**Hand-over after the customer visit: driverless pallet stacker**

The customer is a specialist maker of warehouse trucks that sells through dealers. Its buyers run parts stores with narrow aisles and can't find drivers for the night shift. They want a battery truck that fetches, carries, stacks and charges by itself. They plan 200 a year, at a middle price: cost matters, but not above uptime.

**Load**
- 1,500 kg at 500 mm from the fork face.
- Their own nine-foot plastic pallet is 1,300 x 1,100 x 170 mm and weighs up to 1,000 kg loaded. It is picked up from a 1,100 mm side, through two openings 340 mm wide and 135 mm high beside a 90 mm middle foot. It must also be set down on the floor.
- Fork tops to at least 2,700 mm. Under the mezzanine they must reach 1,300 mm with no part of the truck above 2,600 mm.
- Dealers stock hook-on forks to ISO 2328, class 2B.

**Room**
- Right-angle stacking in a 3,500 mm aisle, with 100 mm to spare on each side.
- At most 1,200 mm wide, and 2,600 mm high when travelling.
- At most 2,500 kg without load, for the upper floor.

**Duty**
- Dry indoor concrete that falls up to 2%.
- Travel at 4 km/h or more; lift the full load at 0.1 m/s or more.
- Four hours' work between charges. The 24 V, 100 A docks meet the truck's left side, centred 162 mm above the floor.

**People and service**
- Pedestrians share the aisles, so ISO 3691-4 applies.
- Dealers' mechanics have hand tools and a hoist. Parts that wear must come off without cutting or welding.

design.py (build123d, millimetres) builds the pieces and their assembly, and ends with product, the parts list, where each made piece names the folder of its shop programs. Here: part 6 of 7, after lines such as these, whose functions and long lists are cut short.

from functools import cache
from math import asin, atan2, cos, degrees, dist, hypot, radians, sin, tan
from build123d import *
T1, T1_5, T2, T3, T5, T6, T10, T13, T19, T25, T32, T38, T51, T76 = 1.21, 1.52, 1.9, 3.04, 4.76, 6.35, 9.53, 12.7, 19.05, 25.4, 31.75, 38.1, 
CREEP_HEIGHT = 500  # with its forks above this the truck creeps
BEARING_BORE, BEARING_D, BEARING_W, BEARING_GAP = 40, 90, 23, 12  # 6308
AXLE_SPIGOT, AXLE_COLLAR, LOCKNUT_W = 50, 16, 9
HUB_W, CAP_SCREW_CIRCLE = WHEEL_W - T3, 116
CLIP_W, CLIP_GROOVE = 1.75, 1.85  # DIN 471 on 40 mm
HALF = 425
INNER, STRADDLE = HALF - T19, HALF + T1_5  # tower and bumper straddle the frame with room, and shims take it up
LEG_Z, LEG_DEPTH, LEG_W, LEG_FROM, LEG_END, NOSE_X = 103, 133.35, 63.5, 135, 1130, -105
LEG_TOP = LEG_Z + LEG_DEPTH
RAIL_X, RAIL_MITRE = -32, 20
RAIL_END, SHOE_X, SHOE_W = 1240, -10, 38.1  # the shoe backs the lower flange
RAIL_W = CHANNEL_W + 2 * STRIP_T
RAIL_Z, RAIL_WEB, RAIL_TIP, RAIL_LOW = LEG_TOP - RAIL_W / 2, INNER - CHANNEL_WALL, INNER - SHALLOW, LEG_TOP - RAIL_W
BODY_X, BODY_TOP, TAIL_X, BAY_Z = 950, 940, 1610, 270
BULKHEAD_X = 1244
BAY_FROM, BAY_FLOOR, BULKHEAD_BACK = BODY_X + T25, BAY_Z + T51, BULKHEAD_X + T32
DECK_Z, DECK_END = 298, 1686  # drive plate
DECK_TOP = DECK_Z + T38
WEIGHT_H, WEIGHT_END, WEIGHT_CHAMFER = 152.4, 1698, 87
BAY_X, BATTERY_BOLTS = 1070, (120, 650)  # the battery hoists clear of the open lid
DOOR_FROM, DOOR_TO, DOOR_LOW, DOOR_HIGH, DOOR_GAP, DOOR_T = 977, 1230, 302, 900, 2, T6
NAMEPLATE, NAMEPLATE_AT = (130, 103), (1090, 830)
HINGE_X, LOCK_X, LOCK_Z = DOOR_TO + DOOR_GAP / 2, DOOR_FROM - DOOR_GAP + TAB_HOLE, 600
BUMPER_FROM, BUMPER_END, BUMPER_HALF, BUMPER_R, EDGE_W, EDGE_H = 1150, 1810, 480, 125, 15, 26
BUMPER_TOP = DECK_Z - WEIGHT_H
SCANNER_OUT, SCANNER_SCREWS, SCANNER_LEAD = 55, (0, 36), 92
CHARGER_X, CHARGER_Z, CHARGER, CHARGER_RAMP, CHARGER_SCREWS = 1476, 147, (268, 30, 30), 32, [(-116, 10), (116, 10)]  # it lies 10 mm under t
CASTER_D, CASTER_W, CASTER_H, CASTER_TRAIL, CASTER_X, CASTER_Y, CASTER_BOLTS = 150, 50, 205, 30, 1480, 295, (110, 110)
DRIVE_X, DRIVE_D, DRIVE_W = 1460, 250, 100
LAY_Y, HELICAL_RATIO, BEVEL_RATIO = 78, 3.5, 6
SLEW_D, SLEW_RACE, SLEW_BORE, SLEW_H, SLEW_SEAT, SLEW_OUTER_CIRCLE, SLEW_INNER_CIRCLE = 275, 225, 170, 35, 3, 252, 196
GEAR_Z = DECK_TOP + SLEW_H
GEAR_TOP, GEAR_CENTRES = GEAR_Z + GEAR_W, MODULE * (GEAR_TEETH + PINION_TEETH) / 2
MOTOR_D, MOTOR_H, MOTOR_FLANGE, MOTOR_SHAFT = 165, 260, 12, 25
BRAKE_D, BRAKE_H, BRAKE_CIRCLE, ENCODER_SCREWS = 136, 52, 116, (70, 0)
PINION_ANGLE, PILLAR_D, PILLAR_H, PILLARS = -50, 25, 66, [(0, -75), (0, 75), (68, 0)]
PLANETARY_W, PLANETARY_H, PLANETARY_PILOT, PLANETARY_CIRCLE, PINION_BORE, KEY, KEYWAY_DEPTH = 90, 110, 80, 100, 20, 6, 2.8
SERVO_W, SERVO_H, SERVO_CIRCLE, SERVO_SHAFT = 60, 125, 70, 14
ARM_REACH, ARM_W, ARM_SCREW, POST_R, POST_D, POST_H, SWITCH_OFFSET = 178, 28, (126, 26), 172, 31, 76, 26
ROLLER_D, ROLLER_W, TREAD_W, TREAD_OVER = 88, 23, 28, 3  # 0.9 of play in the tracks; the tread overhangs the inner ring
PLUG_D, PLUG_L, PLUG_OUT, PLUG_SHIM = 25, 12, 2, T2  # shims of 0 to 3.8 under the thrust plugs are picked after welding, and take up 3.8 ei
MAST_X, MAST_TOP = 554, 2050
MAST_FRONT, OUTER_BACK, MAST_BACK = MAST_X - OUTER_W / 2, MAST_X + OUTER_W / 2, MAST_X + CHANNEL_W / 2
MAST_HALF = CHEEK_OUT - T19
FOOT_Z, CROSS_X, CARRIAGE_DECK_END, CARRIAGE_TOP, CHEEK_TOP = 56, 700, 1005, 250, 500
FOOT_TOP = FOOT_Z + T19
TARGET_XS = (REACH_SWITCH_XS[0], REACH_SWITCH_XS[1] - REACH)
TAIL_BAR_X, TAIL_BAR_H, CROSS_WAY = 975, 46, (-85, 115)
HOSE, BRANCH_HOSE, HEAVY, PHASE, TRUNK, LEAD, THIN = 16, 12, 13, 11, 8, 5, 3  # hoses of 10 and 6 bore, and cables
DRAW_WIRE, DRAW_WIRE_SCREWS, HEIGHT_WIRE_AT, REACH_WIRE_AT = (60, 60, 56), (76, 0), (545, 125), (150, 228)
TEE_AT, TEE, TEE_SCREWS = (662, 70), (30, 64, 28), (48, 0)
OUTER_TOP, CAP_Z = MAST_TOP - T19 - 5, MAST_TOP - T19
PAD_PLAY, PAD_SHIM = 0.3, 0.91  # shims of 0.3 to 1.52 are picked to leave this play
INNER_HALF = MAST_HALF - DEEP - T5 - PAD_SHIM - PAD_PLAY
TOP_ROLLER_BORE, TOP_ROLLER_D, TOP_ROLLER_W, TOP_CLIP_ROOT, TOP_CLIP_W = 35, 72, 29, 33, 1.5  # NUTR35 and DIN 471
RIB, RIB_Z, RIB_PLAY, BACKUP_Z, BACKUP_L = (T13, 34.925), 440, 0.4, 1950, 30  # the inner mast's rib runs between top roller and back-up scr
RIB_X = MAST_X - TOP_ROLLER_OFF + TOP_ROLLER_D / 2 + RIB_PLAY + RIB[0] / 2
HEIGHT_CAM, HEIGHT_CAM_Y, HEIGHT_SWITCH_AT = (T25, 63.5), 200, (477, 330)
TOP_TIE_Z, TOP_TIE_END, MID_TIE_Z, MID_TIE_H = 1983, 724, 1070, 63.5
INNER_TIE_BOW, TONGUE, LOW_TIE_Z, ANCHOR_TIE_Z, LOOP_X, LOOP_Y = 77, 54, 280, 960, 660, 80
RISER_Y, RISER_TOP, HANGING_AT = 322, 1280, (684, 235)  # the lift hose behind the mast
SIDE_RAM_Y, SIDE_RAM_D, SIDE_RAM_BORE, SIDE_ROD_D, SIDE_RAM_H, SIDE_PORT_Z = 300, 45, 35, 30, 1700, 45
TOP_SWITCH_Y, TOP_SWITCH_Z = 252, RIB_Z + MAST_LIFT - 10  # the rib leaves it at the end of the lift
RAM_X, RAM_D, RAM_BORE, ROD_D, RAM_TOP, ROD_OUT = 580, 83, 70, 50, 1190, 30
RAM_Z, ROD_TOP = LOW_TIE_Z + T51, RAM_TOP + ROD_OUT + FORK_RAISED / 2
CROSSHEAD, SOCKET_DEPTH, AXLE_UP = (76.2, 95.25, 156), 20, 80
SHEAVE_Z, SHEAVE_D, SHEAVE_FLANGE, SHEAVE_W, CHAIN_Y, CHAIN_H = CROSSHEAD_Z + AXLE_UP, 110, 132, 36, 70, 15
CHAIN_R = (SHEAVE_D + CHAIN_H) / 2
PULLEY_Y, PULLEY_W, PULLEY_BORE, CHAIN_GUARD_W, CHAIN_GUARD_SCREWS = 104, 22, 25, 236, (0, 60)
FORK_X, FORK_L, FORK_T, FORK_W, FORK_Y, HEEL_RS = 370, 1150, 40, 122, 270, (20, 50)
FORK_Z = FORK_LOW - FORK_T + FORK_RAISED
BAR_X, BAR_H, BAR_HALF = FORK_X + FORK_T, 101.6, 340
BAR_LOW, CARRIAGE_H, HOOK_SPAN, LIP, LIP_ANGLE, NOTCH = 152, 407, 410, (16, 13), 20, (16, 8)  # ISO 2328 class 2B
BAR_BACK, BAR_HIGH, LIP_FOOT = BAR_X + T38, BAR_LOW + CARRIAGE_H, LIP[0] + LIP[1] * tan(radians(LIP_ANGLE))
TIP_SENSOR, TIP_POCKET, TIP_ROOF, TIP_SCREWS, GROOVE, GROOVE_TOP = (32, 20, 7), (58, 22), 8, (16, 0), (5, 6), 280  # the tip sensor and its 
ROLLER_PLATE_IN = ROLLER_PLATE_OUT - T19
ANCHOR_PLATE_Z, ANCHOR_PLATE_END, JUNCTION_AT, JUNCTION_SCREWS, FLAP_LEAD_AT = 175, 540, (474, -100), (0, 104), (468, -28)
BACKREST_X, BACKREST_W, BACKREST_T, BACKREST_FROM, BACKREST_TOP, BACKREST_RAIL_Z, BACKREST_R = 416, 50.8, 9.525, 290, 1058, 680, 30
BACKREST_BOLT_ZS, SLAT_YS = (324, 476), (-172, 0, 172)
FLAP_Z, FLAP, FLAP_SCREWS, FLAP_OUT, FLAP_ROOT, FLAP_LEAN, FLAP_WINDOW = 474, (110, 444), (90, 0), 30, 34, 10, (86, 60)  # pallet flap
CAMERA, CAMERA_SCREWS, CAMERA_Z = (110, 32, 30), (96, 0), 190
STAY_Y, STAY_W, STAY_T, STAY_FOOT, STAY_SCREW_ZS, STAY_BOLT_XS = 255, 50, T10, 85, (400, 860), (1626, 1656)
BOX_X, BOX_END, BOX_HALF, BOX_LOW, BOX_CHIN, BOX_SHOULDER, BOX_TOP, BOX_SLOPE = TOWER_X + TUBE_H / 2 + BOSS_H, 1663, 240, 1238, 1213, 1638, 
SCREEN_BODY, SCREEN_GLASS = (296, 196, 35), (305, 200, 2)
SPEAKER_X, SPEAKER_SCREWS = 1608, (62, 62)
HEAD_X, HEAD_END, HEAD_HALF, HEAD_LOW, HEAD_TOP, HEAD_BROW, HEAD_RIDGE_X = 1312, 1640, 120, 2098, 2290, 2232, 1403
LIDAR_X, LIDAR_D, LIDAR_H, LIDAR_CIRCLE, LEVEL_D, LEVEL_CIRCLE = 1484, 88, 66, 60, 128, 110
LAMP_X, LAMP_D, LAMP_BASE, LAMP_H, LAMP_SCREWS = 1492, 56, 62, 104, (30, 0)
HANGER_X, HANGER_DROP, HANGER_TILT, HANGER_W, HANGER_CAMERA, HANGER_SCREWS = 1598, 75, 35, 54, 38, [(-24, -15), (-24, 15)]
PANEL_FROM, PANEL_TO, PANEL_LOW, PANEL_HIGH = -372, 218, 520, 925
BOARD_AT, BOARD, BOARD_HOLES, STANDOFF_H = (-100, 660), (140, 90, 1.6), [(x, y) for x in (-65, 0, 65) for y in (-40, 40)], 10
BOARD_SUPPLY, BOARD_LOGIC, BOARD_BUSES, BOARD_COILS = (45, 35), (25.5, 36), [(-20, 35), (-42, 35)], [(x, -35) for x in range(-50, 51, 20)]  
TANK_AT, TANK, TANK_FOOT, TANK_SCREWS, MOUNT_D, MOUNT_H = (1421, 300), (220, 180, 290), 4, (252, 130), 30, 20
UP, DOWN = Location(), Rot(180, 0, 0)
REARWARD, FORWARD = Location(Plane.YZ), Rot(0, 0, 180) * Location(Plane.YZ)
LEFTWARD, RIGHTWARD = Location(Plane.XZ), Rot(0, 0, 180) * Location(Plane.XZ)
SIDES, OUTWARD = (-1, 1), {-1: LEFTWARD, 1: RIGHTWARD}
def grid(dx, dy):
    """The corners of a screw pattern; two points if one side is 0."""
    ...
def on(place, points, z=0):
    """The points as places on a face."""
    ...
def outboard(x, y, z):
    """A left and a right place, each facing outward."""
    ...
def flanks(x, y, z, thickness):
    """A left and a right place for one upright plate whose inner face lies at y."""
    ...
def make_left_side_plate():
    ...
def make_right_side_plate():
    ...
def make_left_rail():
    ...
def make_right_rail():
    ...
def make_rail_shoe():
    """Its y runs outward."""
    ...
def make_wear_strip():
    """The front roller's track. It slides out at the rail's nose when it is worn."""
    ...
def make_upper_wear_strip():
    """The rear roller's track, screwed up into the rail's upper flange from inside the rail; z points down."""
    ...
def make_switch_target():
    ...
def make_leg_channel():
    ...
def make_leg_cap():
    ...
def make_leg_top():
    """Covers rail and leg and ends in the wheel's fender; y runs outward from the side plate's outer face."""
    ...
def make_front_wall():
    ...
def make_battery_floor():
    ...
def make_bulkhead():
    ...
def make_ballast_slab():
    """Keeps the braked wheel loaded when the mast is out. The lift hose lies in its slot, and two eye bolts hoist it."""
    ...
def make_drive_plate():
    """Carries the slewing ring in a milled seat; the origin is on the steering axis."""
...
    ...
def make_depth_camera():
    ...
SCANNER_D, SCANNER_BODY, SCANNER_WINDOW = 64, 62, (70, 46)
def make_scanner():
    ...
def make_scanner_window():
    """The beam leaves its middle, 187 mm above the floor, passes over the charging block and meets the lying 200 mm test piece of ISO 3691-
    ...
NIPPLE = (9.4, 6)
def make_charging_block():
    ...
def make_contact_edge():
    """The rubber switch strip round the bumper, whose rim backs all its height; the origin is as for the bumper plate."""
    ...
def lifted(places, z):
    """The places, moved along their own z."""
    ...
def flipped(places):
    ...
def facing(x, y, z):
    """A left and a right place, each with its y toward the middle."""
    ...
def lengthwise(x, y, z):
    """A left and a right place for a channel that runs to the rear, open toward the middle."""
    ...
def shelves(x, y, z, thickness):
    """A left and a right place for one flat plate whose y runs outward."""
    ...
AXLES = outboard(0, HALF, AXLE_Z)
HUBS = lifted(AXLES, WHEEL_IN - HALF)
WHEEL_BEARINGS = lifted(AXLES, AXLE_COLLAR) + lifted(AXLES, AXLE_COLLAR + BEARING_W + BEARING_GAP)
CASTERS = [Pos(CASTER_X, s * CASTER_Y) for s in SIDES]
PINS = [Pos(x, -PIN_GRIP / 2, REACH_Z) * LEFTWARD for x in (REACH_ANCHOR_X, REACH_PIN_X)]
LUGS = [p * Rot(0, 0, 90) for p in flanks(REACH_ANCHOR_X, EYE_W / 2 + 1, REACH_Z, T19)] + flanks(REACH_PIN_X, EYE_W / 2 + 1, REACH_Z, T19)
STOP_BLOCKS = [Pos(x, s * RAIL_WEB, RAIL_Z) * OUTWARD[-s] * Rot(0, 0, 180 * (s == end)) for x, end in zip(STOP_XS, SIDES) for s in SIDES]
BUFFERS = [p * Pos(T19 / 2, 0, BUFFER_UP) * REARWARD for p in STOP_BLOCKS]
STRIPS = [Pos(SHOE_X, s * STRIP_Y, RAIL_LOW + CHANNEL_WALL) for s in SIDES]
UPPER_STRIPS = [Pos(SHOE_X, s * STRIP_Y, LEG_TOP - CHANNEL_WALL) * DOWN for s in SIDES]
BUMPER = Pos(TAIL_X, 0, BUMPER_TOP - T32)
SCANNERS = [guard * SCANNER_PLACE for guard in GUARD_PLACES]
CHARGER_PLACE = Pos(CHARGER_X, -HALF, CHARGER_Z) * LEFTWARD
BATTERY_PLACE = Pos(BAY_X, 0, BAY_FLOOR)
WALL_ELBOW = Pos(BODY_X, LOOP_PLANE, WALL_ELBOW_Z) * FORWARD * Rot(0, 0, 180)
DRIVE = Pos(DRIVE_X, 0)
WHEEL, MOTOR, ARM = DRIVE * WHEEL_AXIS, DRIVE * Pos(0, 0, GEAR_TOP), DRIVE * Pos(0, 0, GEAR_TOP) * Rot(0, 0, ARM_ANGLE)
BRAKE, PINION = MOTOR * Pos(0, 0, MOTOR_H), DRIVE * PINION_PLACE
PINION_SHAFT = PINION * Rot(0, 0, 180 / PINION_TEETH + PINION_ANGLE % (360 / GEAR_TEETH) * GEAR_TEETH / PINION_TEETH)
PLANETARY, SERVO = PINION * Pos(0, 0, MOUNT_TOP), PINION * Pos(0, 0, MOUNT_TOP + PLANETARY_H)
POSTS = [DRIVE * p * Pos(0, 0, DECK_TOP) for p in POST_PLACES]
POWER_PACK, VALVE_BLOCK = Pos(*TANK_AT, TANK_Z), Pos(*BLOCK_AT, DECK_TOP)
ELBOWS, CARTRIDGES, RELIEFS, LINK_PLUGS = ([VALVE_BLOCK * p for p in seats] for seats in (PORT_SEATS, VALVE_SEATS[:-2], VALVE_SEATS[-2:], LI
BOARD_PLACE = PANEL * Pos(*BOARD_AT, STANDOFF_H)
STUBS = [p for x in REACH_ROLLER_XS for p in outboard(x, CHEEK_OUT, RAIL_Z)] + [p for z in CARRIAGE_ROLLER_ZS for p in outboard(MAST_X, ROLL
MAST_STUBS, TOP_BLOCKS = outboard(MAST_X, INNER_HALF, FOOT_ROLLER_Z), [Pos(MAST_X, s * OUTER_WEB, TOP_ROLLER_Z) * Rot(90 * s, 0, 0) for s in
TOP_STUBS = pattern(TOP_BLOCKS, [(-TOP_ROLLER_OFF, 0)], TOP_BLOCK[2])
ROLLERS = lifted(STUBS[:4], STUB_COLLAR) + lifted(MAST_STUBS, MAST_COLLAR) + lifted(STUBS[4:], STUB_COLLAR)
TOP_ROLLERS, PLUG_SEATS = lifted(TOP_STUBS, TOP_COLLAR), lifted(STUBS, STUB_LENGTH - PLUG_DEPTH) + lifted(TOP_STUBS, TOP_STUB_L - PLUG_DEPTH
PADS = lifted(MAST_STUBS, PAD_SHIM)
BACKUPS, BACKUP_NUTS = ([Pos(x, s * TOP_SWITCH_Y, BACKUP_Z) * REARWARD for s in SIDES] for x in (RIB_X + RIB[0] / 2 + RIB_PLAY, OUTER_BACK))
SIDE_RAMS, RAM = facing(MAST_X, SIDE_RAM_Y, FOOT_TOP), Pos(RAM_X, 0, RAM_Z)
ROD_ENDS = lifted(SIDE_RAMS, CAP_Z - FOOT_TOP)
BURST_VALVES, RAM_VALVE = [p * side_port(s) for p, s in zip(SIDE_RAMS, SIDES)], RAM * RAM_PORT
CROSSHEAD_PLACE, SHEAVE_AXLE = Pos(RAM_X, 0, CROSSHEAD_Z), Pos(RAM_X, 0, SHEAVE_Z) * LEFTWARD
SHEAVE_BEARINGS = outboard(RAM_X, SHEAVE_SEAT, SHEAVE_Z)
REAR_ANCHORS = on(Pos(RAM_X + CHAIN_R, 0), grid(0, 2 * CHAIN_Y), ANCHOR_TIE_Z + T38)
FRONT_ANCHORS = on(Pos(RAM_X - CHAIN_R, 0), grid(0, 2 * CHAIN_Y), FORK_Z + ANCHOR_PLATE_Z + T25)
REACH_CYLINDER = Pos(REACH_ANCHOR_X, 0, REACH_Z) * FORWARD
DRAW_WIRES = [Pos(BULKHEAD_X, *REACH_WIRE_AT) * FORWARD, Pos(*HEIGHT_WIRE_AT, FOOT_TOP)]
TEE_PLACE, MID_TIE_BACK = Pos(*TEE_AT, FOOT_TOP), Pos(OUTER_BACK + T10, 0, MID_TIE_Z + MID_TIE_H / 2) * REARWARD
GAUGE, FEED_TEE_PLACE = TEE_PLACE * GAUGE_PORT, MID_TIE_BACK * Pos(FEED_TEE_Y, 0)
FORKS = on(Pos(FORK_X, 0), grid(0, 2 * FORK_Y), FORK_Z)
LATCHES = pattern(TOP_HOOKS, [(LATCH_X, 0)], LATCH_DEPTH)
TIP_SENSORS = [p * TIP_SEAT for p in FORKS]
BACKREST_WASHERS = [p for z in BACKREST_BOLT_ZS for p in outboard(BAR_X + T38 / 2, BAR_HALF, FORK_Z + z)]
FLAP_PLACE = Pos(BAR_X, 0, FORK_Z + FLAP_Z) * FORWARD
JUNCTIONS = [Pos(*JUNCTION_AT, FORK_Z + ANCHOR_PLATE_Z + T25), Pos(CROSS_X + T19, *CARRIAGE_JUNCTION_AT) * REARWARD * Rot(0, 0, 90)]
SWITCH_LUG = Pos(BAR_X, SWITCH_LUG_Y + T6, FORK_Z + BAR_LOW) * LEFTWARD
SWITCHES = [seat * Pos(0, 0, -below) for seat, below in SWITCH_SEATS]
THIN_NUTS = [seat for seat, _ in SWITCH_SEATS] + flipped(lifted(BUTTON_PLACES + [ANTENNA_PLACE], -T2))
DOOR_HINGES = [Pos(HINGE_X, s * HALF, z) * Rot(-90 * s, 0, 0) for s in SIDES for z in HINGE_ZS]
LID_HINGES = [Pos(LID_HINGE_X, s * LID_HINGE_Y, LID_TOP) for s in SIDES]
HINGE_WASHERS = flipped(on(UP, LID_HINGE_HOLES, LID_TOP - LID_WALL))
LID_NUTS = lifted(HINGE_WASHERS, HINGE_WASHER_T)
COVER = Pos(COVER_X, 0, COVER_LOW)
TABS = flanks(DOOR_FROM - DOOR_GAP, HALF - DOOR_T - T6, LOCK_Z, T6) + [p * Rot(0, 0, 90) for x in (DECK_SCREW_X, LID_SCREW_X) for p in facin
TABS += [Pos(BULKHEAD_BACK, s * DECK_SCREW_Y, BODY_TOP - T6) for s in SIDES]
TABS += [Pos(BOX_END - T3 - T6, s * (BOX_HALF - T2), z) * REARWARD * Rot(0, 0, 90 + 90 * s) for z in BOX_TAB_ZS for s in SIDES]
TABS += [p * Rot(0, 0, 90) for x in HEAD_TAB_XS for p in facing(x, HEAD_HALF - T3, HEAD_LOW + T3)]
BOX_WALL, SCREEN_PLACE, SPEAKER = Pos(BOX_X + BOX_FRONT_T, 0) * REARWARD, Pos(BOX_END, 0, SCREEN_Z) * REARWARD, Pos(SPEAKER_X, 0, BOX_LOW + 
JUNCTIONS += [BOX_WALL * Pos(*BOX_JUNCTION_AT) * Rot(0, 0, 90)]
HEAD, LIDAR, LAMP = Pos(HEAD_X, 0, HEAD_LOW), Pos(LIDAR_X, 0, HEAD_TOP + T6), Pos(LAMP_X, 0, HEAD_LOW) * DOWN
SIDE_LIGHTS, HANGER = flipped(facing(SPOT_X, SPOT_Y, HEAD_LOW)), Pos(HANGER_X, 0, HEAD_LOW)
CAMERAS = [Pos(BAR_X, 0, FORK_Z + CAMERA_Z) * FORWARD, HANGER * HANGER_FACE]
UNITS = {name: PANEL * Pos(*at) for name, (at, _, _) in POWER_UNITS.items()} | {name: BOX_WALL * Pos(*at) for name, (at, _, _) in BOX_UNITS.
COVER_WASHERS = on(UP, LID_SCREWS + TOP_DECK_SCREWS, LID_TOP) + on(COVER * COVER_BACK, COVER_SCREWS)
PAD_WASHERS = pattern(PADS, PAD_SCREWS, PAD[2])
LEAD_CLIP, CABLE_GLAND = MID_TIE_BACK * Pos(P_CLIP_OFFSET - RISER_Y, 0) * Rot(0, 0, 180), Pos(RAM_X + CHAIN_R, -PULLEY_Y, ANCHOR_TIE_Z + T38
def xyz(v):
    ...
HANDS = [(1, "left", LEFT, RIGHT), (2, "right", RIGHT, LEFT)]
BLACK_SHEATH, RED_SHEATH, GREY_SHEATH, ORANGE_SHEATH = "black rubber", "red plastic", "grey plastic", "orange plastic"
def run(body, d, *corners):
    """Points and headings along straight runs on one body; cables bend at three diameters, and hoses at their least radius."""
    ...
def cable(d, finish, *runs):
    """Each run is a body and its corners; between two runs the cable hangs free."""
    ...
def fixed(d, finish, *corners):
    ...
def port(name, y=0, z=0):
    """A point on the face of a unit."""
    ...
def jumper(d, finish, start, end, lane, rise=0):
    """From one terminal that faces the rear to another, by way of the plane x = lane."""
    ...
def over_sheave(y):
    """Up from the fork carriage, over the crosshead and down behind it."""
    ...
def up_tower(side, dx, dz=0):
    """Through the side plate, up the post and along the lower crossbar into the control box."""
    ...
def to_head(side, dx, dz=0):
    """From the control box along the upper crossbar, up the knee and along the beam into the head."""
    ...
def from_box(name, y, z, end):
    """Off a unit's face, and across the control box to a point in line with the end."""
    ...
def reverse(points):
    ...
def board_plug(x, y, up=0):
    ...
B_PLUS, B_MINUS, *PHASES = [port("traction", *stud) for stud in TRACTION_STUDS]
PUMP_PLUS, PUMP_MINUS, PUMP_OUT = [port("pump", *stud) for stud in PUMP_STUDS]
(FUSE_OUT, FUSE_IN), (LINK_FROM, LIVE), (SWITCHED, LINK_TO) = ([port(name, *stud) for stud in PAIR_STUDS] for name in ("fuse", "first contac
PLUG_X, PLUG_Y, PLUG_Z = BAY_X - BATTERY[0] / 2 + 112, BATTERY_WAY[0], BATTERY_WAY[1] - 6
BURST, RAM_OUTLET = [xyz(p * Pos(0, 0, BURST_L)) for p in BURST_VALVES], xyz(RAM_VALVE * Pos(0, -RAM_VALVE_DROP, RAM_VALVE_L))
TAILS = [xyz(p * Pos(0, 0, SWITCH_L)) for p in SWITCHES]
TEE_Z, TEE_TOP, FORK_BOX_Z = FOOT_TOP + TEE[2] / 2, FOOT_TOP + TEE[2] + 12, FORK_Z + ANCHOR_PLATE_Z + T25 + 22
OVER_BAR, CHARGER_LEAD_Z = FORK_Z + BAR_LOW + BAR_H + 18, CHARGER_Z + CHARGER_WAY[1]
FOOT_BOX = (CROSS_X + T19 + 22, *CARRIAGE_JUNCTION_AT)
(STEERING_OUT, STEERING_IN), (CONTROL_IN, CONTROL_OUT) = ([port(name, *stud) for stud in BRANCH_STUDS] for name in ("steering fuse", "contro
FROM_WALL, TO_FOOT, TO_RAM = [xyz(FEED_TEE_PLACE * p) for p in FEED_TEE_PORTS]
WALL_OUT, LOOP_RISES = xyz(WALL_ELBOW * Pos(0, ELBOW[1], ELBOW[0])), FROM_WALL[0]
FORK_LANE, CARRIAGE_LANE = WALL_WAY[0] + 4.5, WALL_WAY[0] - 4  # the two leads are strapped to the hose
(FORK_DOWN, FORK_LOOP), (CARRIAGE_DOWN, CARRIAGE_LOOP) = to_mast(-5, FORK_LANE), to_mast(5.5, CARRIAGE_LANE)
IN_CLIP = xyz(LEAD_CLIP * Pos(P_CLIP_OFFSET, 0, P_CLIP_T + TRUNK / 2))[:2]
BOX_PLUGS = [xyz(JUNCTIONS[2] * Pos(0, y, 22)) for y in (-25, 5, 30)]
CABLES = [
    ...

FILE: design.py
    cable(HOSE, BLACK_SHEATH, ("reach carriage", TO_FOOT, (*TO_FOOT[:2], 500), (TEE_AT[0], RISER_Y + 6, TEE_Z), (TEE_AT[0], TEE_AT[1] + TEE[1] / 2 + 12, TEE_Z))),
    cable(BRANCH_HOSE, BLACK_SHEATH, ("reach carriage", (TEE_AT[0], TEE_AT[1] + 17, TEE_TOP), (TEE_AT[0], TEE_AT[1] + 17, 192), (686, 200, 140), (686, *BURST[1][1:]), BURST[1])),
    cable(BRANCH_HOSE, BLACK_SHEATH, ("reach carriage", (TEE_AT[0], TEE_AT[1] - 17, TEE_TOP), (TEE_AT[0], TEE_AT[1] - 17, 192), (688, -130, 192), (688, -220, BURST[0][2]), (688, *BURST[0][1:]), BURST[0])),
    cable(HOSE, BLACK_SHEATH, ("reach carriage", TO_RAM, (*TO_RAM[:2], RISER_TOP), (*HANGING_AT, RISER_TOP), (*HANGING_AT, RISER_TOP - 80)),
          ("inner mast", (*HANGING_AT, 280), (*HANGING_AT, 204), (*RAM_OUTLET[:2], 204), RAM_OUTLET)),

    # Traction rail
    jumper(HEAVY, RED_SHEATH, (PLUG_X, PLUG_Y - 11, PLUG_Z), FUSE_IN, 1372), jumper(HEAVY, RED_SHEATH, FUSE_OUT, LIVE, 1398), jumper(HEAVY, RED_SHEATH, LINK_FROM, LINK_TO, 1398),
    jumper(HEAVY, RED_SHEATH, SWITCHED, B_PLUS, 1398, 20), jumper(HEAVY, RED_SHEATH, SWITCHED, PUMP_PLUS, 1424, -20),
    jumper(HEAVY, BLACK_SHEATH, (PLUG_X, PLUG_Y + 8, PLUG_Z), PUMP_MINUS, 1398), jumper(HEAVY, BLACK_SHEATH, PUMP_MINUS, B_MINUS, 1444),
    *[fixed(HEAVY, finish, start, (end[0], start[1], z), end) for finish, start, end, z in zip((BLACK_SHEATH, RED_SHEATH), (PUMP_OUT, PUMP_PLUS), [xyz(POWER_PACK * Pos(*p)) for p in PUMP_TERMINALS], (880, 900))],
    *[cable(PHASE, ORANGE_SHEATH, ("chassis", start, (1400 + k * 13, *start[1:]), (1400 + k * 13, start[1] + 50, 790)),
            ("steering", (DRIVE_X + 20, y, 790), (DRIVE_X + x + 2, y, 790), (DRIVE_X + x + 2, y, GEAR_TOP + z + 9))) for k, (start, (x, y, z)) in enumerate(zip(PHASES, MOTOR_TERMINALS[::-1]))],
    jumper(LEAD, RED_SHEATH, SWITCHED, STEERING_IN, 1376), jumper(LEAD, RED_SHEATH, STEERING_OUT, port("steering", -30, 40), 1342), jumper(LEAD, BLACK_SHEATH, B_MINUS, port("steering", 30, 40), 1378),
    fixed(TRUNK, ORANGE_SHEATH, port("steering", 0, 20), (1400, -285, 640), (1480, -260, 720), (*xyz(SERVO)[:2], 720), SERVO * Pos(0, 0, SERVO_H + 12)),
    fixed(LEAD, GREY_SHEATH, TAILS[0], (*TAILS[0][:2], 545), (1440, 115, 545), (1380, 105, 545), (1338, 60, 545), (1338, -200, 545), (1350, -270, 580), port("steering", 15, -40)),
    fixed(LEAD, GREY_SHEATH, TAILS[1], (*TAILS[1][:2], 530), (1355, -300, 580), port("steering", -15, -40)),

    # Control rail, valves and CAN
    jumper(LEAD, RED_SHEATH, FUSE_OUT, CONTROL_IN, 1350), jumper(LEAD, RED_SHEATH, CONTROL_OUT, port("converter", -30, 40), 1345), jumper(LEAD, BLACK_SHEATH, PUMP_MINUS, port("converter", 30, 40), 1374),
    jumper(LEAD, GREY_SHEATH, port("converter", -30, 0), board_plug(*BOARD_LOGIC, up=5), 1341),
    jumper(LEAD, GREY_SHEATH, board_plug(*BOARD_BUSES[0]), port("traction", 45, 10), 1376), jumper(LEAD, GREY_SHEATH, port("traction", 45, 25), port("pump", 0, -30), 1408),
    jumper(LEAD, GREY_SHEATH, port("traction", 20, -25), port("steering", 30, 0), 1373),
    *[fixed(LEAD, GREY_SHEATH, start, (1325, *start[1:]), (1325, start[1], 560), (*end[:2], 560), end)
      for start, end in zip([board_plug(*p) for p in BOARD_COILS], [xyz(p * Pos(0, 0, VALVE_H)) for p in CARTRIDGES])],
    fixed(LEAD, GREY_SHEATH, board_plug(*BOARD_BUSES[1]), (1316, *board_plug(*BOARD_BUSES[1])[1:]), (1312, -229, 700), (1308, -229, 640), (1308, -229, 219), (1226, -160, 219), (1222, 60, 225),
          DRAW_WIRES[0] * Pos(DRAW_WIRE[0] / 2, 0, 22)),

    # Battery: the charging leads, the pilot lead and the BMS's CAN lead
    *[fixed(d, finish, (CHARGER_X + dx, -HALF, CHARGER_LEAD_Z + up), (CHARGER_X + dx, -376 + dx, CHARGER_LEAD_Z + up), (1325 - up, -355 + dx, CHARGER_LEAD_Z + up), (1325 - up, -355 + dx, 925 - dx + up),
            (1345, PLUG_Y + dx, 918 - dx + up), (1295, PLUG_Y + dx, 897 + up), (1220, PLUG_Y + dx, 897 + up), (PLUG_X, PLUG_Y + dx, PLUG_Z + 7 + up / 2))
      for d, finish, dx, up in ((9, RED_SHEATH, -5, 0), (9, BLACK_SHEATH, 5, 0), (THIN, GREY_SHEATH, 0, 7))],
    jumper(LEAD, GREY_SHEATH, (PLUG_X, PLUG_Y - 1, PLUG_Z - 10), port("pump", *BMS_SOCKET), 1380),

    # Safety relays: both contactors, traction and steering, brake and motor encoder, key line, and the valves' supply and enable
    *[jumper(LEAD, GREY_SHEATH, port("relays", *socket), end, lane) for socket, end, lane in (
        ((0, 48), port("second contactor"), 1384), ((14, 36), port("first contactor"), 1372), ((-14, 36), port("traction", 0, -15), 1386), ((-14, -36), port("steering", 30, -20), 1348),
        ((14, 12), CONTROL_OUT, 1362), ((14, -36), port("converter", -30, -20), 1350), ((14, -12), board_plug(*BOARD_SUPPLY), 1348), ((14, 24), board_plug(*BOARD_BUSES[0]), 1348))],
    *[cable(LEAD, GREY_SHEATH, ("chassis", start, (1400, *start[1:]), (1400, -130, 730)), ("steering", (DRIVE_X + dx, 0, 756), (DRIVE_X + dx, 0, top)))
      for start, dx, top in ((port("relays", 0, 0), -45, GEAR_TOP + MOTOR_H + BRAKE_H), (port("relays", 0, -24), 0, GEAR_TOP + MOTOR_H + BRAKE_H + 34))],

    # Traction controller: the motor encoder's second output, and the thermistor in the motor's terminal box
    *[cable(LEAD, GREY_SHEATH, ("chassis", port("traction", *socket), (1388, *port("traction", *socket)[1:]), (1388, -130, z - 16)), ("steering", *over, (over[-1][0], 0, top)))
      for socket, z, over, top in zip(FEEDBACK_SOCKETS, (764, 774), ([(DRIVE_X + 16, 0, 764)], [(DRIVE_X + 30, 0, 774), (DRIVE_X + MOTOR_D / 2 + 16, 0, 774)]),
                                      (GEAR_TOP + MOTOR_H + BRAKE_H + 34, GEAR_TOP + MOTOR_TERMINALS[0][2] + 30))],

    # Up the tower: supply, CAN and safety bus, scanners and contact edge
    fixed(TRUNK, GREY_SHEATH, port("converter", 0, 20), (1355, 85, 640), (1355, 180, 724), (1310, 220, 724), (1310, 330, 724), (1345, 365, 724), *up_tower(1, -5, -5)[1:], *reverse(from_box("safety", 0, -40, (0, 115, 1295)))),
    fixed(LEAD, GREY_SHEATH, port("relays", -14, 24), (1368, -214, 649), (1368, -340, 735), *up_tower(-1, 6, 6), *reverse(from_box("safety", -40, -40, (0, -126, 1306)))),
    fixed(LEAD, GREY_SHEATH, port("traction", -45, 10), (1375, -315, 830), (1375, -350, 735), *up_tower(-1, -6, 6), *reverse(from_box("computer", -20, -40, (0, -114, 1306)))),
    *[fixed(LEAD, BLACK_SHEATH, p * Pos(0, SCANNER_LEAD, SCANNER_OUT - SCANNER_D / 2), p * Pos(0, SCANNER_LEAD, -88), (1585, s * 358, 288), (1585, s * 358, 390), (1580, s * 398, 406), (1356, s * 398, 420),
            (1356, s * 398, 660), (1356, s * 385, 690), *up_tower(s, 6, -6), *reverse(from_box("safety", s * 20, -20, (0, s * 126, 1294)))) for s, p in zip(SIDES, GUARD_PLACES)],
    fixed(LEAD, BLACK_SHEATH, (1632, -BUMPER_HALF - EDGE_W / 2, BUMPER_TOP - EDGE_H), (1632, -BUMPER_HALF - EDGE_W / 2, 102), (1632, -368, 108), (1588, -367, 108), (1588, -367, 380), (1560, -392, 410), (1344, -392, 412), (1344, -392, 660), (1344, -380, 690),
          *up_tower(-1, -6, -6), *reverse(from_box("safety", -40, -20, (0, -114, 1294)))),

    # Carriage lead and its sensors
    {"d": LEAD + 2, "finish": BLACK_SHEATH, "through": [
        *run("chassis", LEAD + 2, *from_box("safety", 40, -40, CARRIAGE_DOWN[0]), *CARRIAGE_DOWN), *CARRIAGE_LOOP,
        *run("reach carriage", LEAD + 2, (LOOP_RISES, CARRIAGE_LANE, 760), (LOOP_RISES, CARRIAGE_LANE, 1000), (658, CARRIAGE_LANE, 1150), (658, RISER_Y, 1150), (658, RISER_Y, 560), (690, 310, 264), (714, 250, 264), (714, -250, 264),
             (672, -310, 264), (655, -279, RAIL_Z + 7), (790, -279, RAIL_Z + 7), (790, -170, FOOT_BOX[2] + 8), (FOOT_BOX[0], -170, FOOT_BOX[2] + 8))]},
    cable(LEAD, GREY_SHEATH, ("reach carriage", GAUGE * Pos(0, 0, GAUGE_L), (TEE_AT[0], CROSS_WAY[0], TEE_Z), (685, *CROSS_WAY), (765, *CROSS_WAY), (765, -165, FOOT_BOX[2] - 6), (FOOT_BOX[0], -165, FOOT_BOX[2] - 6))),
    *[cable(LEAD, GREY_SHEATH, ("reach carriage", tail, (tail[0], -262, tail[2]), (tail[0], y, FOOT_BOX[2]), (FOOT_BOX[0], y, FOOT_BOX[2])))
      for tail, y in zip(TAILS[2:4], (-215, -232))],
    cable(LEAD, GREY_SHEATH, ("reach carriage", (FOOT_BOX[0], -200, FOOT_BOX[2]), (765, -200, FOOT_BOX[2]), (765, -274, RAIL_Z), (690, -274, RAIL_Z), (690, -60, 262), (625, 30, 255), (615, 125, 105),
                              DRAW_WIRES[1] * Pos(DRAW_WIRE[0] / 2, 0, 30))),
    cable(LEAD, GREY_SHEATH, ("reach carriage", (FOOT_BOX[0], -185, FOOT_BOX[2]), (775, -185, FOOT_BOX[2]), (775, -284, RAIL_Z), (670, -284, RAIL_Z), (690, -270, 266), (705, -230, 264), (705, 280, 264),
                              (OUTER_BACK + 13, 280, 330), (OUTER_BACK + 13, 280, 1160), (OUTER_BACK + 3, 280, 1220), (OUTER_BACK + 3, TOP_SWITCH_Y, TOP_SWITCH_Z - 95),
                              SWITCHES[4] * Pos(0, -45, TOP_SWITCH_L - 5), SWITCHES[4] * Pos(0, -6, TOP_SWITCH_L - 5))),

    # Fork lead and its sensors
    {"d": TRUNK, "finish": BLACK_SHEATH, "through": [
        *run("chassis", TRUNK, BOX_PLUGS[0], (1560, *BOX_PLUGS[0][1:]), (1560, *FORK_DOWN[0][1:]), *FORK_DOWN[1:]), *FORK_LOOP,
        *run("reach carriage", TRUNK, (LOOP_RISES, FORK_LANE, 760), (LOOP_RISES, FORK_LANE, 1175), (660, 340, 1175), (640, 258, 1135), (714, 183, 1125), (714, -183, 1125), (636, -262, 1150), (*IN_CLIP, 1160), (*IN_CLIP, 1060)),
        *run("inner mast", TRUNK, (*IN_CLIP, 460), (*IN_CLIP, 400), (650, -280, 240), (LOOP_X, -LOOP_Y, 225), (LOOP_X, -LOOP_Y, 480), (RAM_X + CHAIN_R, -PULLEY_Y, 900), (RAM_X + CHAIN_R, -PULLEY_Y, ANCHOR_TIE_Z + 60)),
        *[[body, p, [-c + 0 for c in heading]] for body, p, heading in reverse(over_sheave(-PULLEY_Y))],
        *run("fork carriage", TRUNK, (RAM_X - CHAIN_R, -PULLEY_Y, FORK_BOX_Z + 160), (RAM_X - CHAIN_R, -PULLEY_Y, FORK_BOX_Z + 120), (*JUNCTION_AT, FORK_BOX_Z + 40), (*JUNCTION_AT, FORK_BOX_Z))]},
    cable(LEAD, BLACK_SHEATH, ("fork carriage", (JUNCTION_AT[0], -70, FORK_BOX_Z), (JUNCTION_AT[0], -70, OVER_BAR), (395, -30, OVER_BAR), CAMERAS[0] * Pos(30, CAMERA[1] / 2, 15))),
    cable(LEAD, BLACK_SHEATH, ("fork carriage", (JUNCTION_AT[0], -82, FORK_BOX_Z), (JUNCTION_AT[0], -82, OVER_BAR - 25), (*FLAP_LEAD_AT, OVER_BAR - 25), (*FLAP_LEAD_AT, TAILS[5][2]), (TAILS[5][0], FLAP_LEAD_AT[1], TAILS[5][2]), TAILS[5])),
    cable(LEAD, BLACK_SHEATH, ("fork carriage", (JUNCTION_AT[0] + 9, -61, FORK_BOX_Z), (JUNCTION_AT[0] + 9, -61, TAILS[6][2]), (TAILS[6][0], 100, TAILS[6][2]), TAILS[6])),
    *[cable(THIN, BLACK_SHEATH, (f"{hand} fork", sensor * Pos(TIP_SENSOR[0] / 2, 0, TIP_SENSOR[2] / 2), fork * Pos(GROOVE_LINE[0][0], 0, GROOVE_LINE[0][1]),
                                 *[fork * Pos(x, -s * (FORK_W - GROOVE[1]) / 2, z) for x, z in [*GROOVE_LINE[:-1], (FORK_T + 14, GROOVE_TOP), (FORK_T + 14, GROOVE_TOP + 100)]]),
            ("fork carriage", (436, s * 130, OVER_BAR + 110), (436, s * 130, OVER_BAR + 10), (JUNCTION_AT[0] - 8, s * 130, OVER_BAR + 10), *[(JUNCTION_AT[0] - 8, -114, OVER_BAR + 10)] * (s > 0),
             (JUNCTION_AT[0] - 8, -122 + s * 8, FORK_BOX_Z)))
      for s, (_, hand, _, _), fork, sensor in zip(SIDES, HANDS, FORKS, TIP_SENSORS)],

    # In the control box
    jumper(LEAD, GREY_SHEATH, BOX_PLUGS[1], port("safety", 5, -52), 1506), jumper(LEAD, GREY_SHEATH, BOX_PLUGS[2], port("switch", 25, 0), 1470),
    jumper(LEAD, GREY_SHEATH, port("safety", -40, 0), port("computer", 70, 0), 1515), jumper(LEAD, GREY_SHEATH, port("computer", 60, -40), port("switch", -25, 20), 1500),
    jumper(LEAD, GREY_SHEATH, port("computer", 60, 40), port("router", -25, -20), 1500), jumper(LEAD, GREY_SHEATH, port("safety", -20, -45), port("switch", 25, 20), 1512),
    fixed(LEAD, GREY_SHEATH, port("computer", 30, 20), SCREEN_PLACE * Pos(-65, 30, -SCREEN_BODY[2])),
    fixed(LEAD, GREY_SHEATH, port("computer", 30, -20), (SPEAKER_X, -65, 1460), (SPEAKER_X, 0, 1330), SPEAKER * Pos(0, 0, 42)),
    fixed(THIN, BLACK_SHEATH, port("router", 0, 20), (BOX_X + 70, 0, 1680), ANTENNA_PLACE * Pos(0, 0, -18)),
    *[fixed(LEAD, GREY_SHEATH, start, (min(xyz(p)[0], 1540), *start[1:]), p * Pos(0, 0, -depth - 30), p * Pos(0, 0, -depth))
      for p, depth, start in zip(STOP_PLACES + BUTTON_PLACES + STATUS_PLACES, (43.5, 43.5, 18, 18, 0, 0), [port("safety", y, z) for y, z in ((-20, 0), (0, 10), (-40, 20), (-40, 35), (-20, 45), (20, 45))])],

    # To the head: lidar, camera, lamp and side lights
    fixed(LEAD + 1, BLACK_SHEATH, *from_box("computer", -25, 50, (0, -120, 1606)), *to_head(-1, 0, 6), (LIDAR_X, 0, HEAD_LOW + 110), LIDAR),
    fixed(LEAD + 1, BLACK_SHEATH, *from_box("computer", 0, 50, (0, 120, 1606)), *to_head(1, 0, 6), (HANGER_X + 18, 0, HEAD_LOW + 50), (HANGER_X + 18, 0, HEAD_LOW - 70), CAMERAS[1] * Pos(0, CAMERA[1] / 2, 15)),
    fixed(LEAD, BLACK_SHEATH, *from_box("safety", 0, 45, (0, 126, 1596)), *to_head(1, 6, -4), (LAMP_X, 0, HEAD_LOW + 35), LAMP * Pos(0, 0, -NIPPLE[1])),
    *[fixed(LEAD, BLACK_SHEATH, *from_box("safety", 40, 30 + s * 10, (0, s * 114, 1596)), *to_head(s, -6, -4), p * Pos(0, 0, -40), p * Pos(0, 0, -NIPPLE[1])) for s, p in zip(SIDES, SIDE_LIGHTS)],
]

if __name__ == "__main__":
    assembly = Compound(children=[
        flanks(0, INNER, 0, T19)[0] * make_left_side_plate(),  # Left side plate-1
        flanks(0, INNER, 0, T19)[1] * make_right_side_plate(),  # Right side plate-1
        lengthwise(RAIL_X, INNER, RAIL_LOW + RAIL_W / 2)[0] * make_left_rail(),  # Left rail-1
        lengthwise(RAIL_X, INNER, RAIL_LOW + RAIL_W / 2)[1] * make_right_rail(),  # Right rail-1
        *[p * make_rail_shoe() for p in shelves(SHOE_X, INNER - SHOE_W / 2, LEG_Z, RAIL_LOW - LEG_Z)],  # Rail shoe
        *[p * make_wear_strip() for p in STRIPS],  # Wear strip
        *[p * make_upper_wear_strip() for p in UPPER_STRIPS],  # Upper wear strip
        *[Pos(x, SHOE_W - INNER, LEG_Z) * make_switch_target() for x in TARGET_XS],  # Switch target
        *[p * make_leg_channel() for p in lengthwise(LEG_FROM, HALF + LEG_W, LEG_Z + LEG_DEPTH / 2)],  # Leg channel
        *[Pos(x, s * (HALF + LEG_W / 2), LEG_Z + LEG_DEPTH / 2) * REARWARD * make_leg_cap() for x in (LEG_FROM - T10, LEG_END) for s in SIDES],  # Leg cap
        *[p * make_leg_top() for p in shelves(0, HALF, LEG_TOP, T10)],  # Leg top
        Pos(BODY_X, 0, BAY_Z) * REARWARD * make_front_wall(),  # Front wall-1
        Pos(BAY_X, 0, BAY_Z) * make_battery_floor(),  # Battery floor-1
        Pos(BULKHEAD_X, 0) * REARWARD * make_bulkhead(),  # Bulkhead-1
        Pos(BULKHEAD_X - T76, 0) * REARWARD * make_ballast_slab(),  # Ballast slab-1
        Pos(DRIVE_X, 0, DECK_Z) * make_drive_plate(),  # Drive plate-1
        *[p * make_caster_plate() for p in shelves(CASTER_X, CASTER_Y, CASTER_H, T19)],  # Caster plate
        *[p * make_clevis_lug() for p in LUGS],  # Clevis lug
        *[p * make_screw_tab() for p in TABS],  # Screw tab
        *[p * make_wheel_axle() for p in AXLES],  # Wheel axle
        *[p * make_bearing_inner() for p in WHEEL_BEARINGS + SHEAVE_BEARINGS],  # Bearing inner ring
        *[p * make_bearing_outer() for p in WHEEL_BEARINGS + SHEAVE_BEARINGS],  # Bearing outer ring
        *[p * make_bearing_spacer() for p in lifted(AXLES, AXLE_COLLAR + BEARING_W)],  # Bearing spacer
        *[p * make_locknut() for p in lifted(AXLES, AXLE_COLLAR + BEARING_STACK)],  # Locknut
        *[p * make_wheel_hub() for p in HUBS],  # Wheel hub
        *[p * make_load_tyre() for p in HUBS],  # Load tyre
        *[p * make_hub_cap() for p in lifted(HUBS, HUB_W)],  # Hub cap
        *[p * make_caster_top() for p in CASTERS],  # Caster top
        *[p * make_caster_fork() for p in CASTERS],  # Caster fork
        *[p * CASTER_AXLE * make_caster_wheel() for p in CASTERS],  # Caster wheel
        Pos(WEIGHT_END - WEIGHT_CHAMFER, 0, BUMPER_TOP) * make_counterweight(),  # Counterweight-1
        BUMPER * make_bumper_plate(),  # Bumper plate-1
        *[p * make_bumper_lug() for p in flanks(BUMPER_LUG_X, STRADDLE, BUMPER_TOP, T10)],  # Bumper lug
        *[p * make_bumper_shim() for p in flanks(BUMPER_LUG_X, HALF, BUMPER_TOP, STRADDLE - HALF)],  # Bumper shim
        BUMPER * make_contact_edge(),  # Contact edge-1
        *[p * make_scanner_guard() for p in GUARD_PLACES],  # Scanner guard
        *[p * make_scanner() for p in SCANNERS],  # Safety scanner
        *[p * make_scanner_window() for p in SCANNERS],  # Scanner window
        CHARGER_PLACE * make_charging_block(),  # Charging block-1
        BATTERY_PLACE * make_battery(),  # Battery-1
        BATTERY_PLACE * make_battery_plug(),  # Battery plug-1
        WALL_ELBOW * make_wall_elbow(),  # Wall elbow-1
        WALL_ELBOW * Pos(0, 0, -T25) * DOWN * make_wall_nut(),  # Wall elbow nut-1
        *[p * make_stop_block() for p in STOP_BLOCKS],  # Stop block
        *[p * make_buffer() for p in BUFFERS],  # Buffer

        DRIVE * Pos(0, 0, DECK_TOP - SLEW_SEAT) * make_slewing_outer(),  # Slewing outer ring-1
        DRIVE * Pos(0, 0, DECK_TOP) * make_slewing_inner(),  # Slewing inner ring-1
        DRIVE * make_gearbox_case(),  # Gearbox case-1
        DRIVE * make_gearbox_input(),  # Gearbox input-1
        DRIVE * Pos(0, LAY_Y) * make_gearbox_lay_shaft(),  # Gearbox lay shaft-1
        WHEEL * make_gearbox_output(),  # Gearbox output-1
        WHEEL * make_drive_rim(),  # Drive rim-1
        WHEEL * make_drive_tyre(),  # Drive tyre-1
        DRIVE * Pos(0, 0, GEAR_Z) * make_ring_gear(),  # Ring gear-1
        MOTOR * make_traction_stator(),  # Traction stator-1
        MOTOR * make_traction_rotor(),  # Traction rotor-1
        BRAKE * make_brake_magnet(),  # Brake magnet-1
        BRAKE * make_brake_disc(),  # Brake disc-1
        BRAKE * Pos(0, 0, BRAKE_H) * make_motor_encoder(),  # Motor encoder-1
        ARM * make_stop_arm(),  # Stop arm-1
        *[p * make_stop_post() for p in POSTS],  # Stop post
        *[p * make_switch_tab() for p in lifted(POSTS, POST_H)],  # Switch tab
        *[p * make_limit_switch() for p in SWITCHES[:2]],  # Limit switch
        *[p * make_safety_switch() for p in SWITCHES[2:4]],  # Reach switch
        SWITCHES[4] * make_top_switch(),  # Top switch-1
        *[p * make_nut(12, 18, 6) for p in THIN_NUTS],  # Thin nut
        *[p * make_steering_pillar() for p in on(PINION, PILLARS, DECK_TOP)],  # Steering pillar
        PLANETARY * Pos(0, 0, -T13) * make_steering_mount(),  # Steering mount-1
        PLANETARY * make_planetary_case(),  # Planetary case-1
        PLANETARY * make_planetary_input(),  # Planetary input-1
        PINION_SHAFT * Pos(0, 0, MOUNT_TOP) * make_planetary_output(),  # Planetary output-1
        PINION_SHAFT * Pos(0, 0, GEAR_Z) * make_steering_pinion(),  # Steering pinion-1

        PINION_SHAFT * Pos(PINION_BORE / 2 - 0.5, 0, GEAR_Z + 2.5) * make_pinion_key(),  # Pinion key-1
        PINION * Pos(0, 0, GEAR_Z - 3) * make_end_washer(),  # End washer-1
        SERVO * make_servo_stator(),  # Steering stator-1
        SERVO * make_servo_rotor(),  # Steering rotor-1

        *[p * make_rubber_mount() for p in on(POWER_PACK, grid(*TANK_SCREWS), -MOUNT_H)],  # Rubber mount
        POWER_PACK * make_pump_and_tank(),  # Pump and tank-1
        POWER_PACK * make_pump_motor(),  # Pump motor-1
        VALVE_BLOCK * make_valve_block(),  # Valve block-1
        *[p * make_cartridge_valve() for p in CARTRIDGES],  # Cartridge valve
        RELIEFS[0] * make_relief_valve(),  # Bore side relief-1
        RELIEFS[1] * make_relief_valve(),  # Rod side relief-1
        *[p * make_link_plug() for p in LINK_PLUGS],  # Link plug
        *[p * make_hose_elbow() for p in ELBOWS],  # Hose elbow
        Pos(BULKHEAD_BACK, 0, PANEL_LOW) * REARWARD * make_power_panel(),  # Power panel-1
        UNITS["traction"] * make_traction_controller(),  # Traction controller-1
        UNITS["pump"] * make_pump_controller(),  # Pump controller-1
        UNITS["first contactor"] * make_main_contactor(),  # Main contactor-1
        UNITS["second contactor"] * make_main_contactor(),  # Main contactor-2
        UNITS["relays"] * make_safety_relays(),  # Safety relays-1
        UNITS["fuse"] * make_main_fuse(),  # Main fuse-1
        UNITS["steering fuse"] * make_branch_fuse(),  # Steering fuse-1
        UNITS["control fuse"] * make_branch_fuse(),  # Control fuse-1
        UNITS["steering"] * make_steering_drive(),  # Steering drive-1
        UNITS["converter"] * make_converter(),  # Converter-1
        *[p * make_standoff() for p in on(BOARD_PLACE, BOARD_HOLES, -STANDOFF_H)],  # Standoff
        BOARD_PLACE * make_valve_board(),  # Valve board-1

        flanks(MAST_X, MAST_HALF, 0, T19)[0] * make_left_cheek(),  # Left cheek-1
        flanks(MAST_X, MAST_HALF, 0, T19)[1] * make_right_cheek(),  # Right cheek-1
        Pos(MAST_X, 0, FOOT_Z) * make_mast_foot(),  # Mast foot-1
        Pos(CROSS_X, 0, FOOT_TOP) * REARWARD * make_cross_plate(),  # Cross plate-1
        Pos(TAIL_BAR_X, 0, CARRIAGE_TOP) * REARWARD * make_tail_bar(),  # Tail bar-1
        Pos(CROSS_X, 0, CARRIAGE_TOP) * make_carriage_deck(),  # Carriage deck-1
        facing(MAST_X, MAST_HALF, FOOT_TOP)[0] * make_left_outer_channel(),  # Left outer channel-1
        facing(MAST_X, MAST_HALF, FOOT_TOP)[1] * make_right_outer_channel(),  # Right outer channel-1
        Pos(OUTER_BACK, 0, TOP_TIE_Z) * make_outer_top_tie(),  # Outer top tie-1
        Pos(OUTER_BACK, 0, MID_TIE_Z) * make_outer_mid_tie(),  # Outer mid tie-1
        *[p * make_roller_stub() for p in STUBS],  # Roller stub
        *[p * make_mast_stub() for p in MAST_STUBS],  # Mast stub
        *[p * make_top_block() for p in TOP_BLOCKS],  # Top block
        *[p * make_top_stub() for p in TOP_STUBS],  # Top stub
        *[p * make_top_roller_inner() for p in TOP_ROLLERS],  # Top roller inner ring
        *[p * make_top_roller() for p in TOP_ROLLERS],  # Top roller
        *[p * make_circlip(TOP_CLIP_ROOT, 43, TOP_CLIP_W) for p in lifted(TOP_ROLLERS, TOP_ROLLER_W + 0.15)],  # Top circlip
        *[p * make_backup_screw() for p in BACKUPS],  # Back-up screw
        *[p * make_nut(10, 16, 5) for p in BACKUP_NUTS],  # Back-up nut
        Pos(MAST_FRONT, HEIGHT_CAM_Y, CREEP_HEIGHT - FORK_T + HEIGHT_SWITCH_AT[1]) * make_height_cam(),  # Height cam-1
        *[p * make_bearing_inner() for p in ROLLERS],  # Roller inner ring
        *[p * make_roller_outer() for p in ROLLERS],  # Roller
        *[p * make_circlip(37.5, 49, CLIP_W) for p in lifted(ROLLERS, ROLLER_W + 0.15) + lifted(SHEAVE_BEARINGS, BEARING_W + 0.15)],  # Large circlip
        *[p * make_plug_shim() for p in PLUG_SEATS],  # Plug shim
        *[p * make_thrust_plug() for p in lifted(PLUG_SEATS, PLUG_SHIM)],  # Thrust plug
        REACH_CYLINDER * make_reach_barrel(),  # Reach barrel-1
        REACH_CYLINDER * make_reach_rod(),  # Reach rod-1
        *[p * make_clevis_pin() for p in PINS],  # Clevis pin
        *[p * make_circlip(23.9, 31, 1.2) for p in lifted(PINS, -PIN_GRIP - 1.85) + lifted([SHEAVE_AXLE], PULLEY_END + 0.15)],  # Small circlip
        *[p * make_draw_wire_encoder() for p in DRAW_WIRES],  # Draw wire encoder
        TEE_PLACE * make_hose_tee(),  # Hose tee-1
        GAUGE * make_pressure_sensor(),  # Pressure sensor-1
        FEED_TEE_PLACE * make_feed_tee(),  # Feed tee-1
        SIDE_RAMS[0] * make_left_mast_cylinder(),  # Left mast cylinder-1
        SIDE_RAMS[1] * make_right_mast_cylinder(),  # Right mast cylinder-1
        *[p * make_mast_cylinder_rod() for p in SIDE_RAMS],  # Mast cylinder rod
        *[p * make_rod_bush() for p in ROD_ENDS],  # Rod bush
        *[p * make_burst_valve() for p in BURST_VALVES],  # Burst valve
        RAM_VALVE * make_ram_valve(),  # Ram valve-1
        LEAD_CLIP * make_p_clip(TRUNK),  # Lead clip-1
        CABLE_GLAND * make_cable_gland(),  # Cable gland-1

        *[p * make_inner_channel() for p in facing(MAST_X, INNER_HALF, FOOT_TOP)],  # Inner channel
        *[p * make_mast_rib() for p in facing(RIB_X, INNER_HALF, RIB_Z)],  # Mast rib
        *[p * make_mast_cap() for p in facing(MAST_X, SIDE_RAM_Y, CAP_Z)],  # Mast cap
        Pos(MAST_BACK, 0, TOP_TIE_Z) * make_inner_top_tie(),  # Inner top tie-1
        Pos(MAST_BACK, 0, ANCHOR_TIE_Z) * make_anchor_tie(),  # Anchor tie-1
        Pos(MAST_BACK, 0, LOW_TIE_Z) * make_ram_tie(),  # Ram tie-1
        *[p * make_pad_shim() for p in lifted(PADS, -PAD_SHIM)],  # Pad shim
        *[p * make_side_pad() for p in PADS],  # Side pad
        *[p * make_large_washer() for p in PAD_WASHERS],  # Pad washer
        RAM * make_ram_barrel(),  # Ram barrel-1
        Pos(RAM_X, 0, ROD_TOP) * make_ram_rod(),  # Ram rod-1
        CROSSHEAD_PLACE * make_crosshead(),  # Crosshead-1
        SHEAVE_AXLE * make_sheave_axle(),  # Sheave axle-1
        *[p * make_chain_sheave() for p in outboard(RAM_X, CHAIN_Y, SHEAVE_Z)],  # Chain sheave
        SHEAVE_AXLE * Pos(0, 0, PULLEY_Y) * make_cable_pulley(),  # Cable pulley-1
        CROSSHEAD_PLACE * Pos(0, 0, CROSSHEAD[2]) * make_chain_guard(),  # Chain guard-1
        *[p * make_chain_anchor() for p in REAR_ANCHORS + FRONT_ANCHORS],  # Chain anchor
        *[p * make_nut(16, 24, 8) for p in REAR_ANCHORS + FRONT_ANCHORS],  # Anchor lock nut
        *[p * make_nut(16, 24, 14.8) for p in flipped(lifted(REAR_ANCHORS, -T38) + lifted(FRONT_ANCHORS, -T25))],  # Anchor nut

        Pos(BAR_X, 0, FORK_Z + BAR_HIGH - BAR_H) * Rot(0, 0, -90) * make_upper_bar(),  # Upper bar-1
        Pos(BAR_X, 0, FORK_Z + BAR_LOW) * Rot(0, 0, -90) * make_lower_bar(),  # Lower bar-1
        *[p * make_carriage_post() for p in facing(BAR_X + T38 / 2, BAR_HALF - T38 / 2, FORK_Z + BAR_LOW + BAR_H)],  # Carriage post
        *[p * make_roller_plate() for p in flanks(MAST_X, ROLLER_PLATE_IN, FORK_Z, T19)],  # Roller plate
        Pos(BAR_BACK, 0, FORK_Z + ANCHOR_PLATE_Z) * make_anchor_plate(),  # Anchor plate-1
        SWITCH_LUG * make_switch_lug(),  # Switch lug-1
        *[p * make_fork() for p in FORKS],  # Fork
        *[p * make_fork_latch() for p in LATCHES],  # Fork latch
        *[p * make_latch_pin() for p in LATCHES],  # Latch pin
        *[p * make_tip_sensor() for p in TIP_SENSORS],  # Tip sensor
        Pos(BACKREST_X, 0, FORK_Z + BACKREST_FROM) * REARWARD * make_backrest_hoop(),  # Backrest hoop-1
        Pos(BACKREST_X, 0, FORK_Z + BACKREST_RAIL_Z) * make_backrest_rail(),  # Backrest rail-1
        *[Pos(BACKREST_X, y, FORK_Z + BACKREST_RAIL_Z + BACKREST_T) * make_backrest_slat() for y in SLAT_YS],  # Backrest slat
        *[p * make_washer(10) for p in BACKREST_WASHERS],  # Backrest washer
        *[p * make_flap_spacer() for p in on(FLAP_PLACE, grid(*FLAP_SCREWS))],  # Flap spacer
        FLAP_PLACE * Pos(0, 0, FLAP_OUT) * FLAP_LEAF * make_pallet_flap(),  # Pallet flap-1
        SWITCHES[5] * make_safety_switch(),  # Flap switch-1
        SWITCHES[6] * make_safety_switch(),  # Height switch-1
        *[p * make_junction_box() for p in JUNCTIONS],  # Junction box
        *[p * make_depth_camera() for p in CAMERAS],  # Depth camera

        *[p * make_side_door() for p in flanks(HINGE_X, HALF - DOOR_T, 0, DOOR_T)],  # Side door
        Pos(NAMEPLATE_AT[0], -HALF, NAMEPLATE_AT[1]) * LEFTWARD * make_nameplate(),  # Nameplate-1
        *[p * make_hinge_frame_leaf() for p in DOOR_HINGES + LID_HINGES],  # Hinge frame leaf
        *[p * make_hinge_door_leaf() for p in DOOR_HINGES + LID_HINGES],  # Hinge door leaf
        *[p * make_hinge_washer() for p in HINGE_WASHERS],  # Hinge washer
        *[p * make_nut(5, 8, 6.2) for p in LID_NUTS],  # Lid hinge nut
        Pos(LID_X, 0, BODY_TOP) * make_battery_lid(),  # Battery lid-1
        Pos(TOP_DECK_X, 0, BODY_TOP) * make_top_deck(),  # Top deck-1
        *[p * make_lid_spacer() for p in on(UP, LID_SCREWS + TOP_DECK_SCREWS, BODY_TOP)],  # Lid spacer
        *[Pos(STAY_X, s * STAY_Y, DECK_TOP) * make_cover_stay() for s in SIDES],  # Cover stay
        COVER * make_rear_cover(),  # Rear cover-1
        *[p * make_large_washer() for p in COVER_WASHERS],  # Cover washer
        COVER * TILLER_PLACE * make_tiller_cap(),  # Tiller cap-1
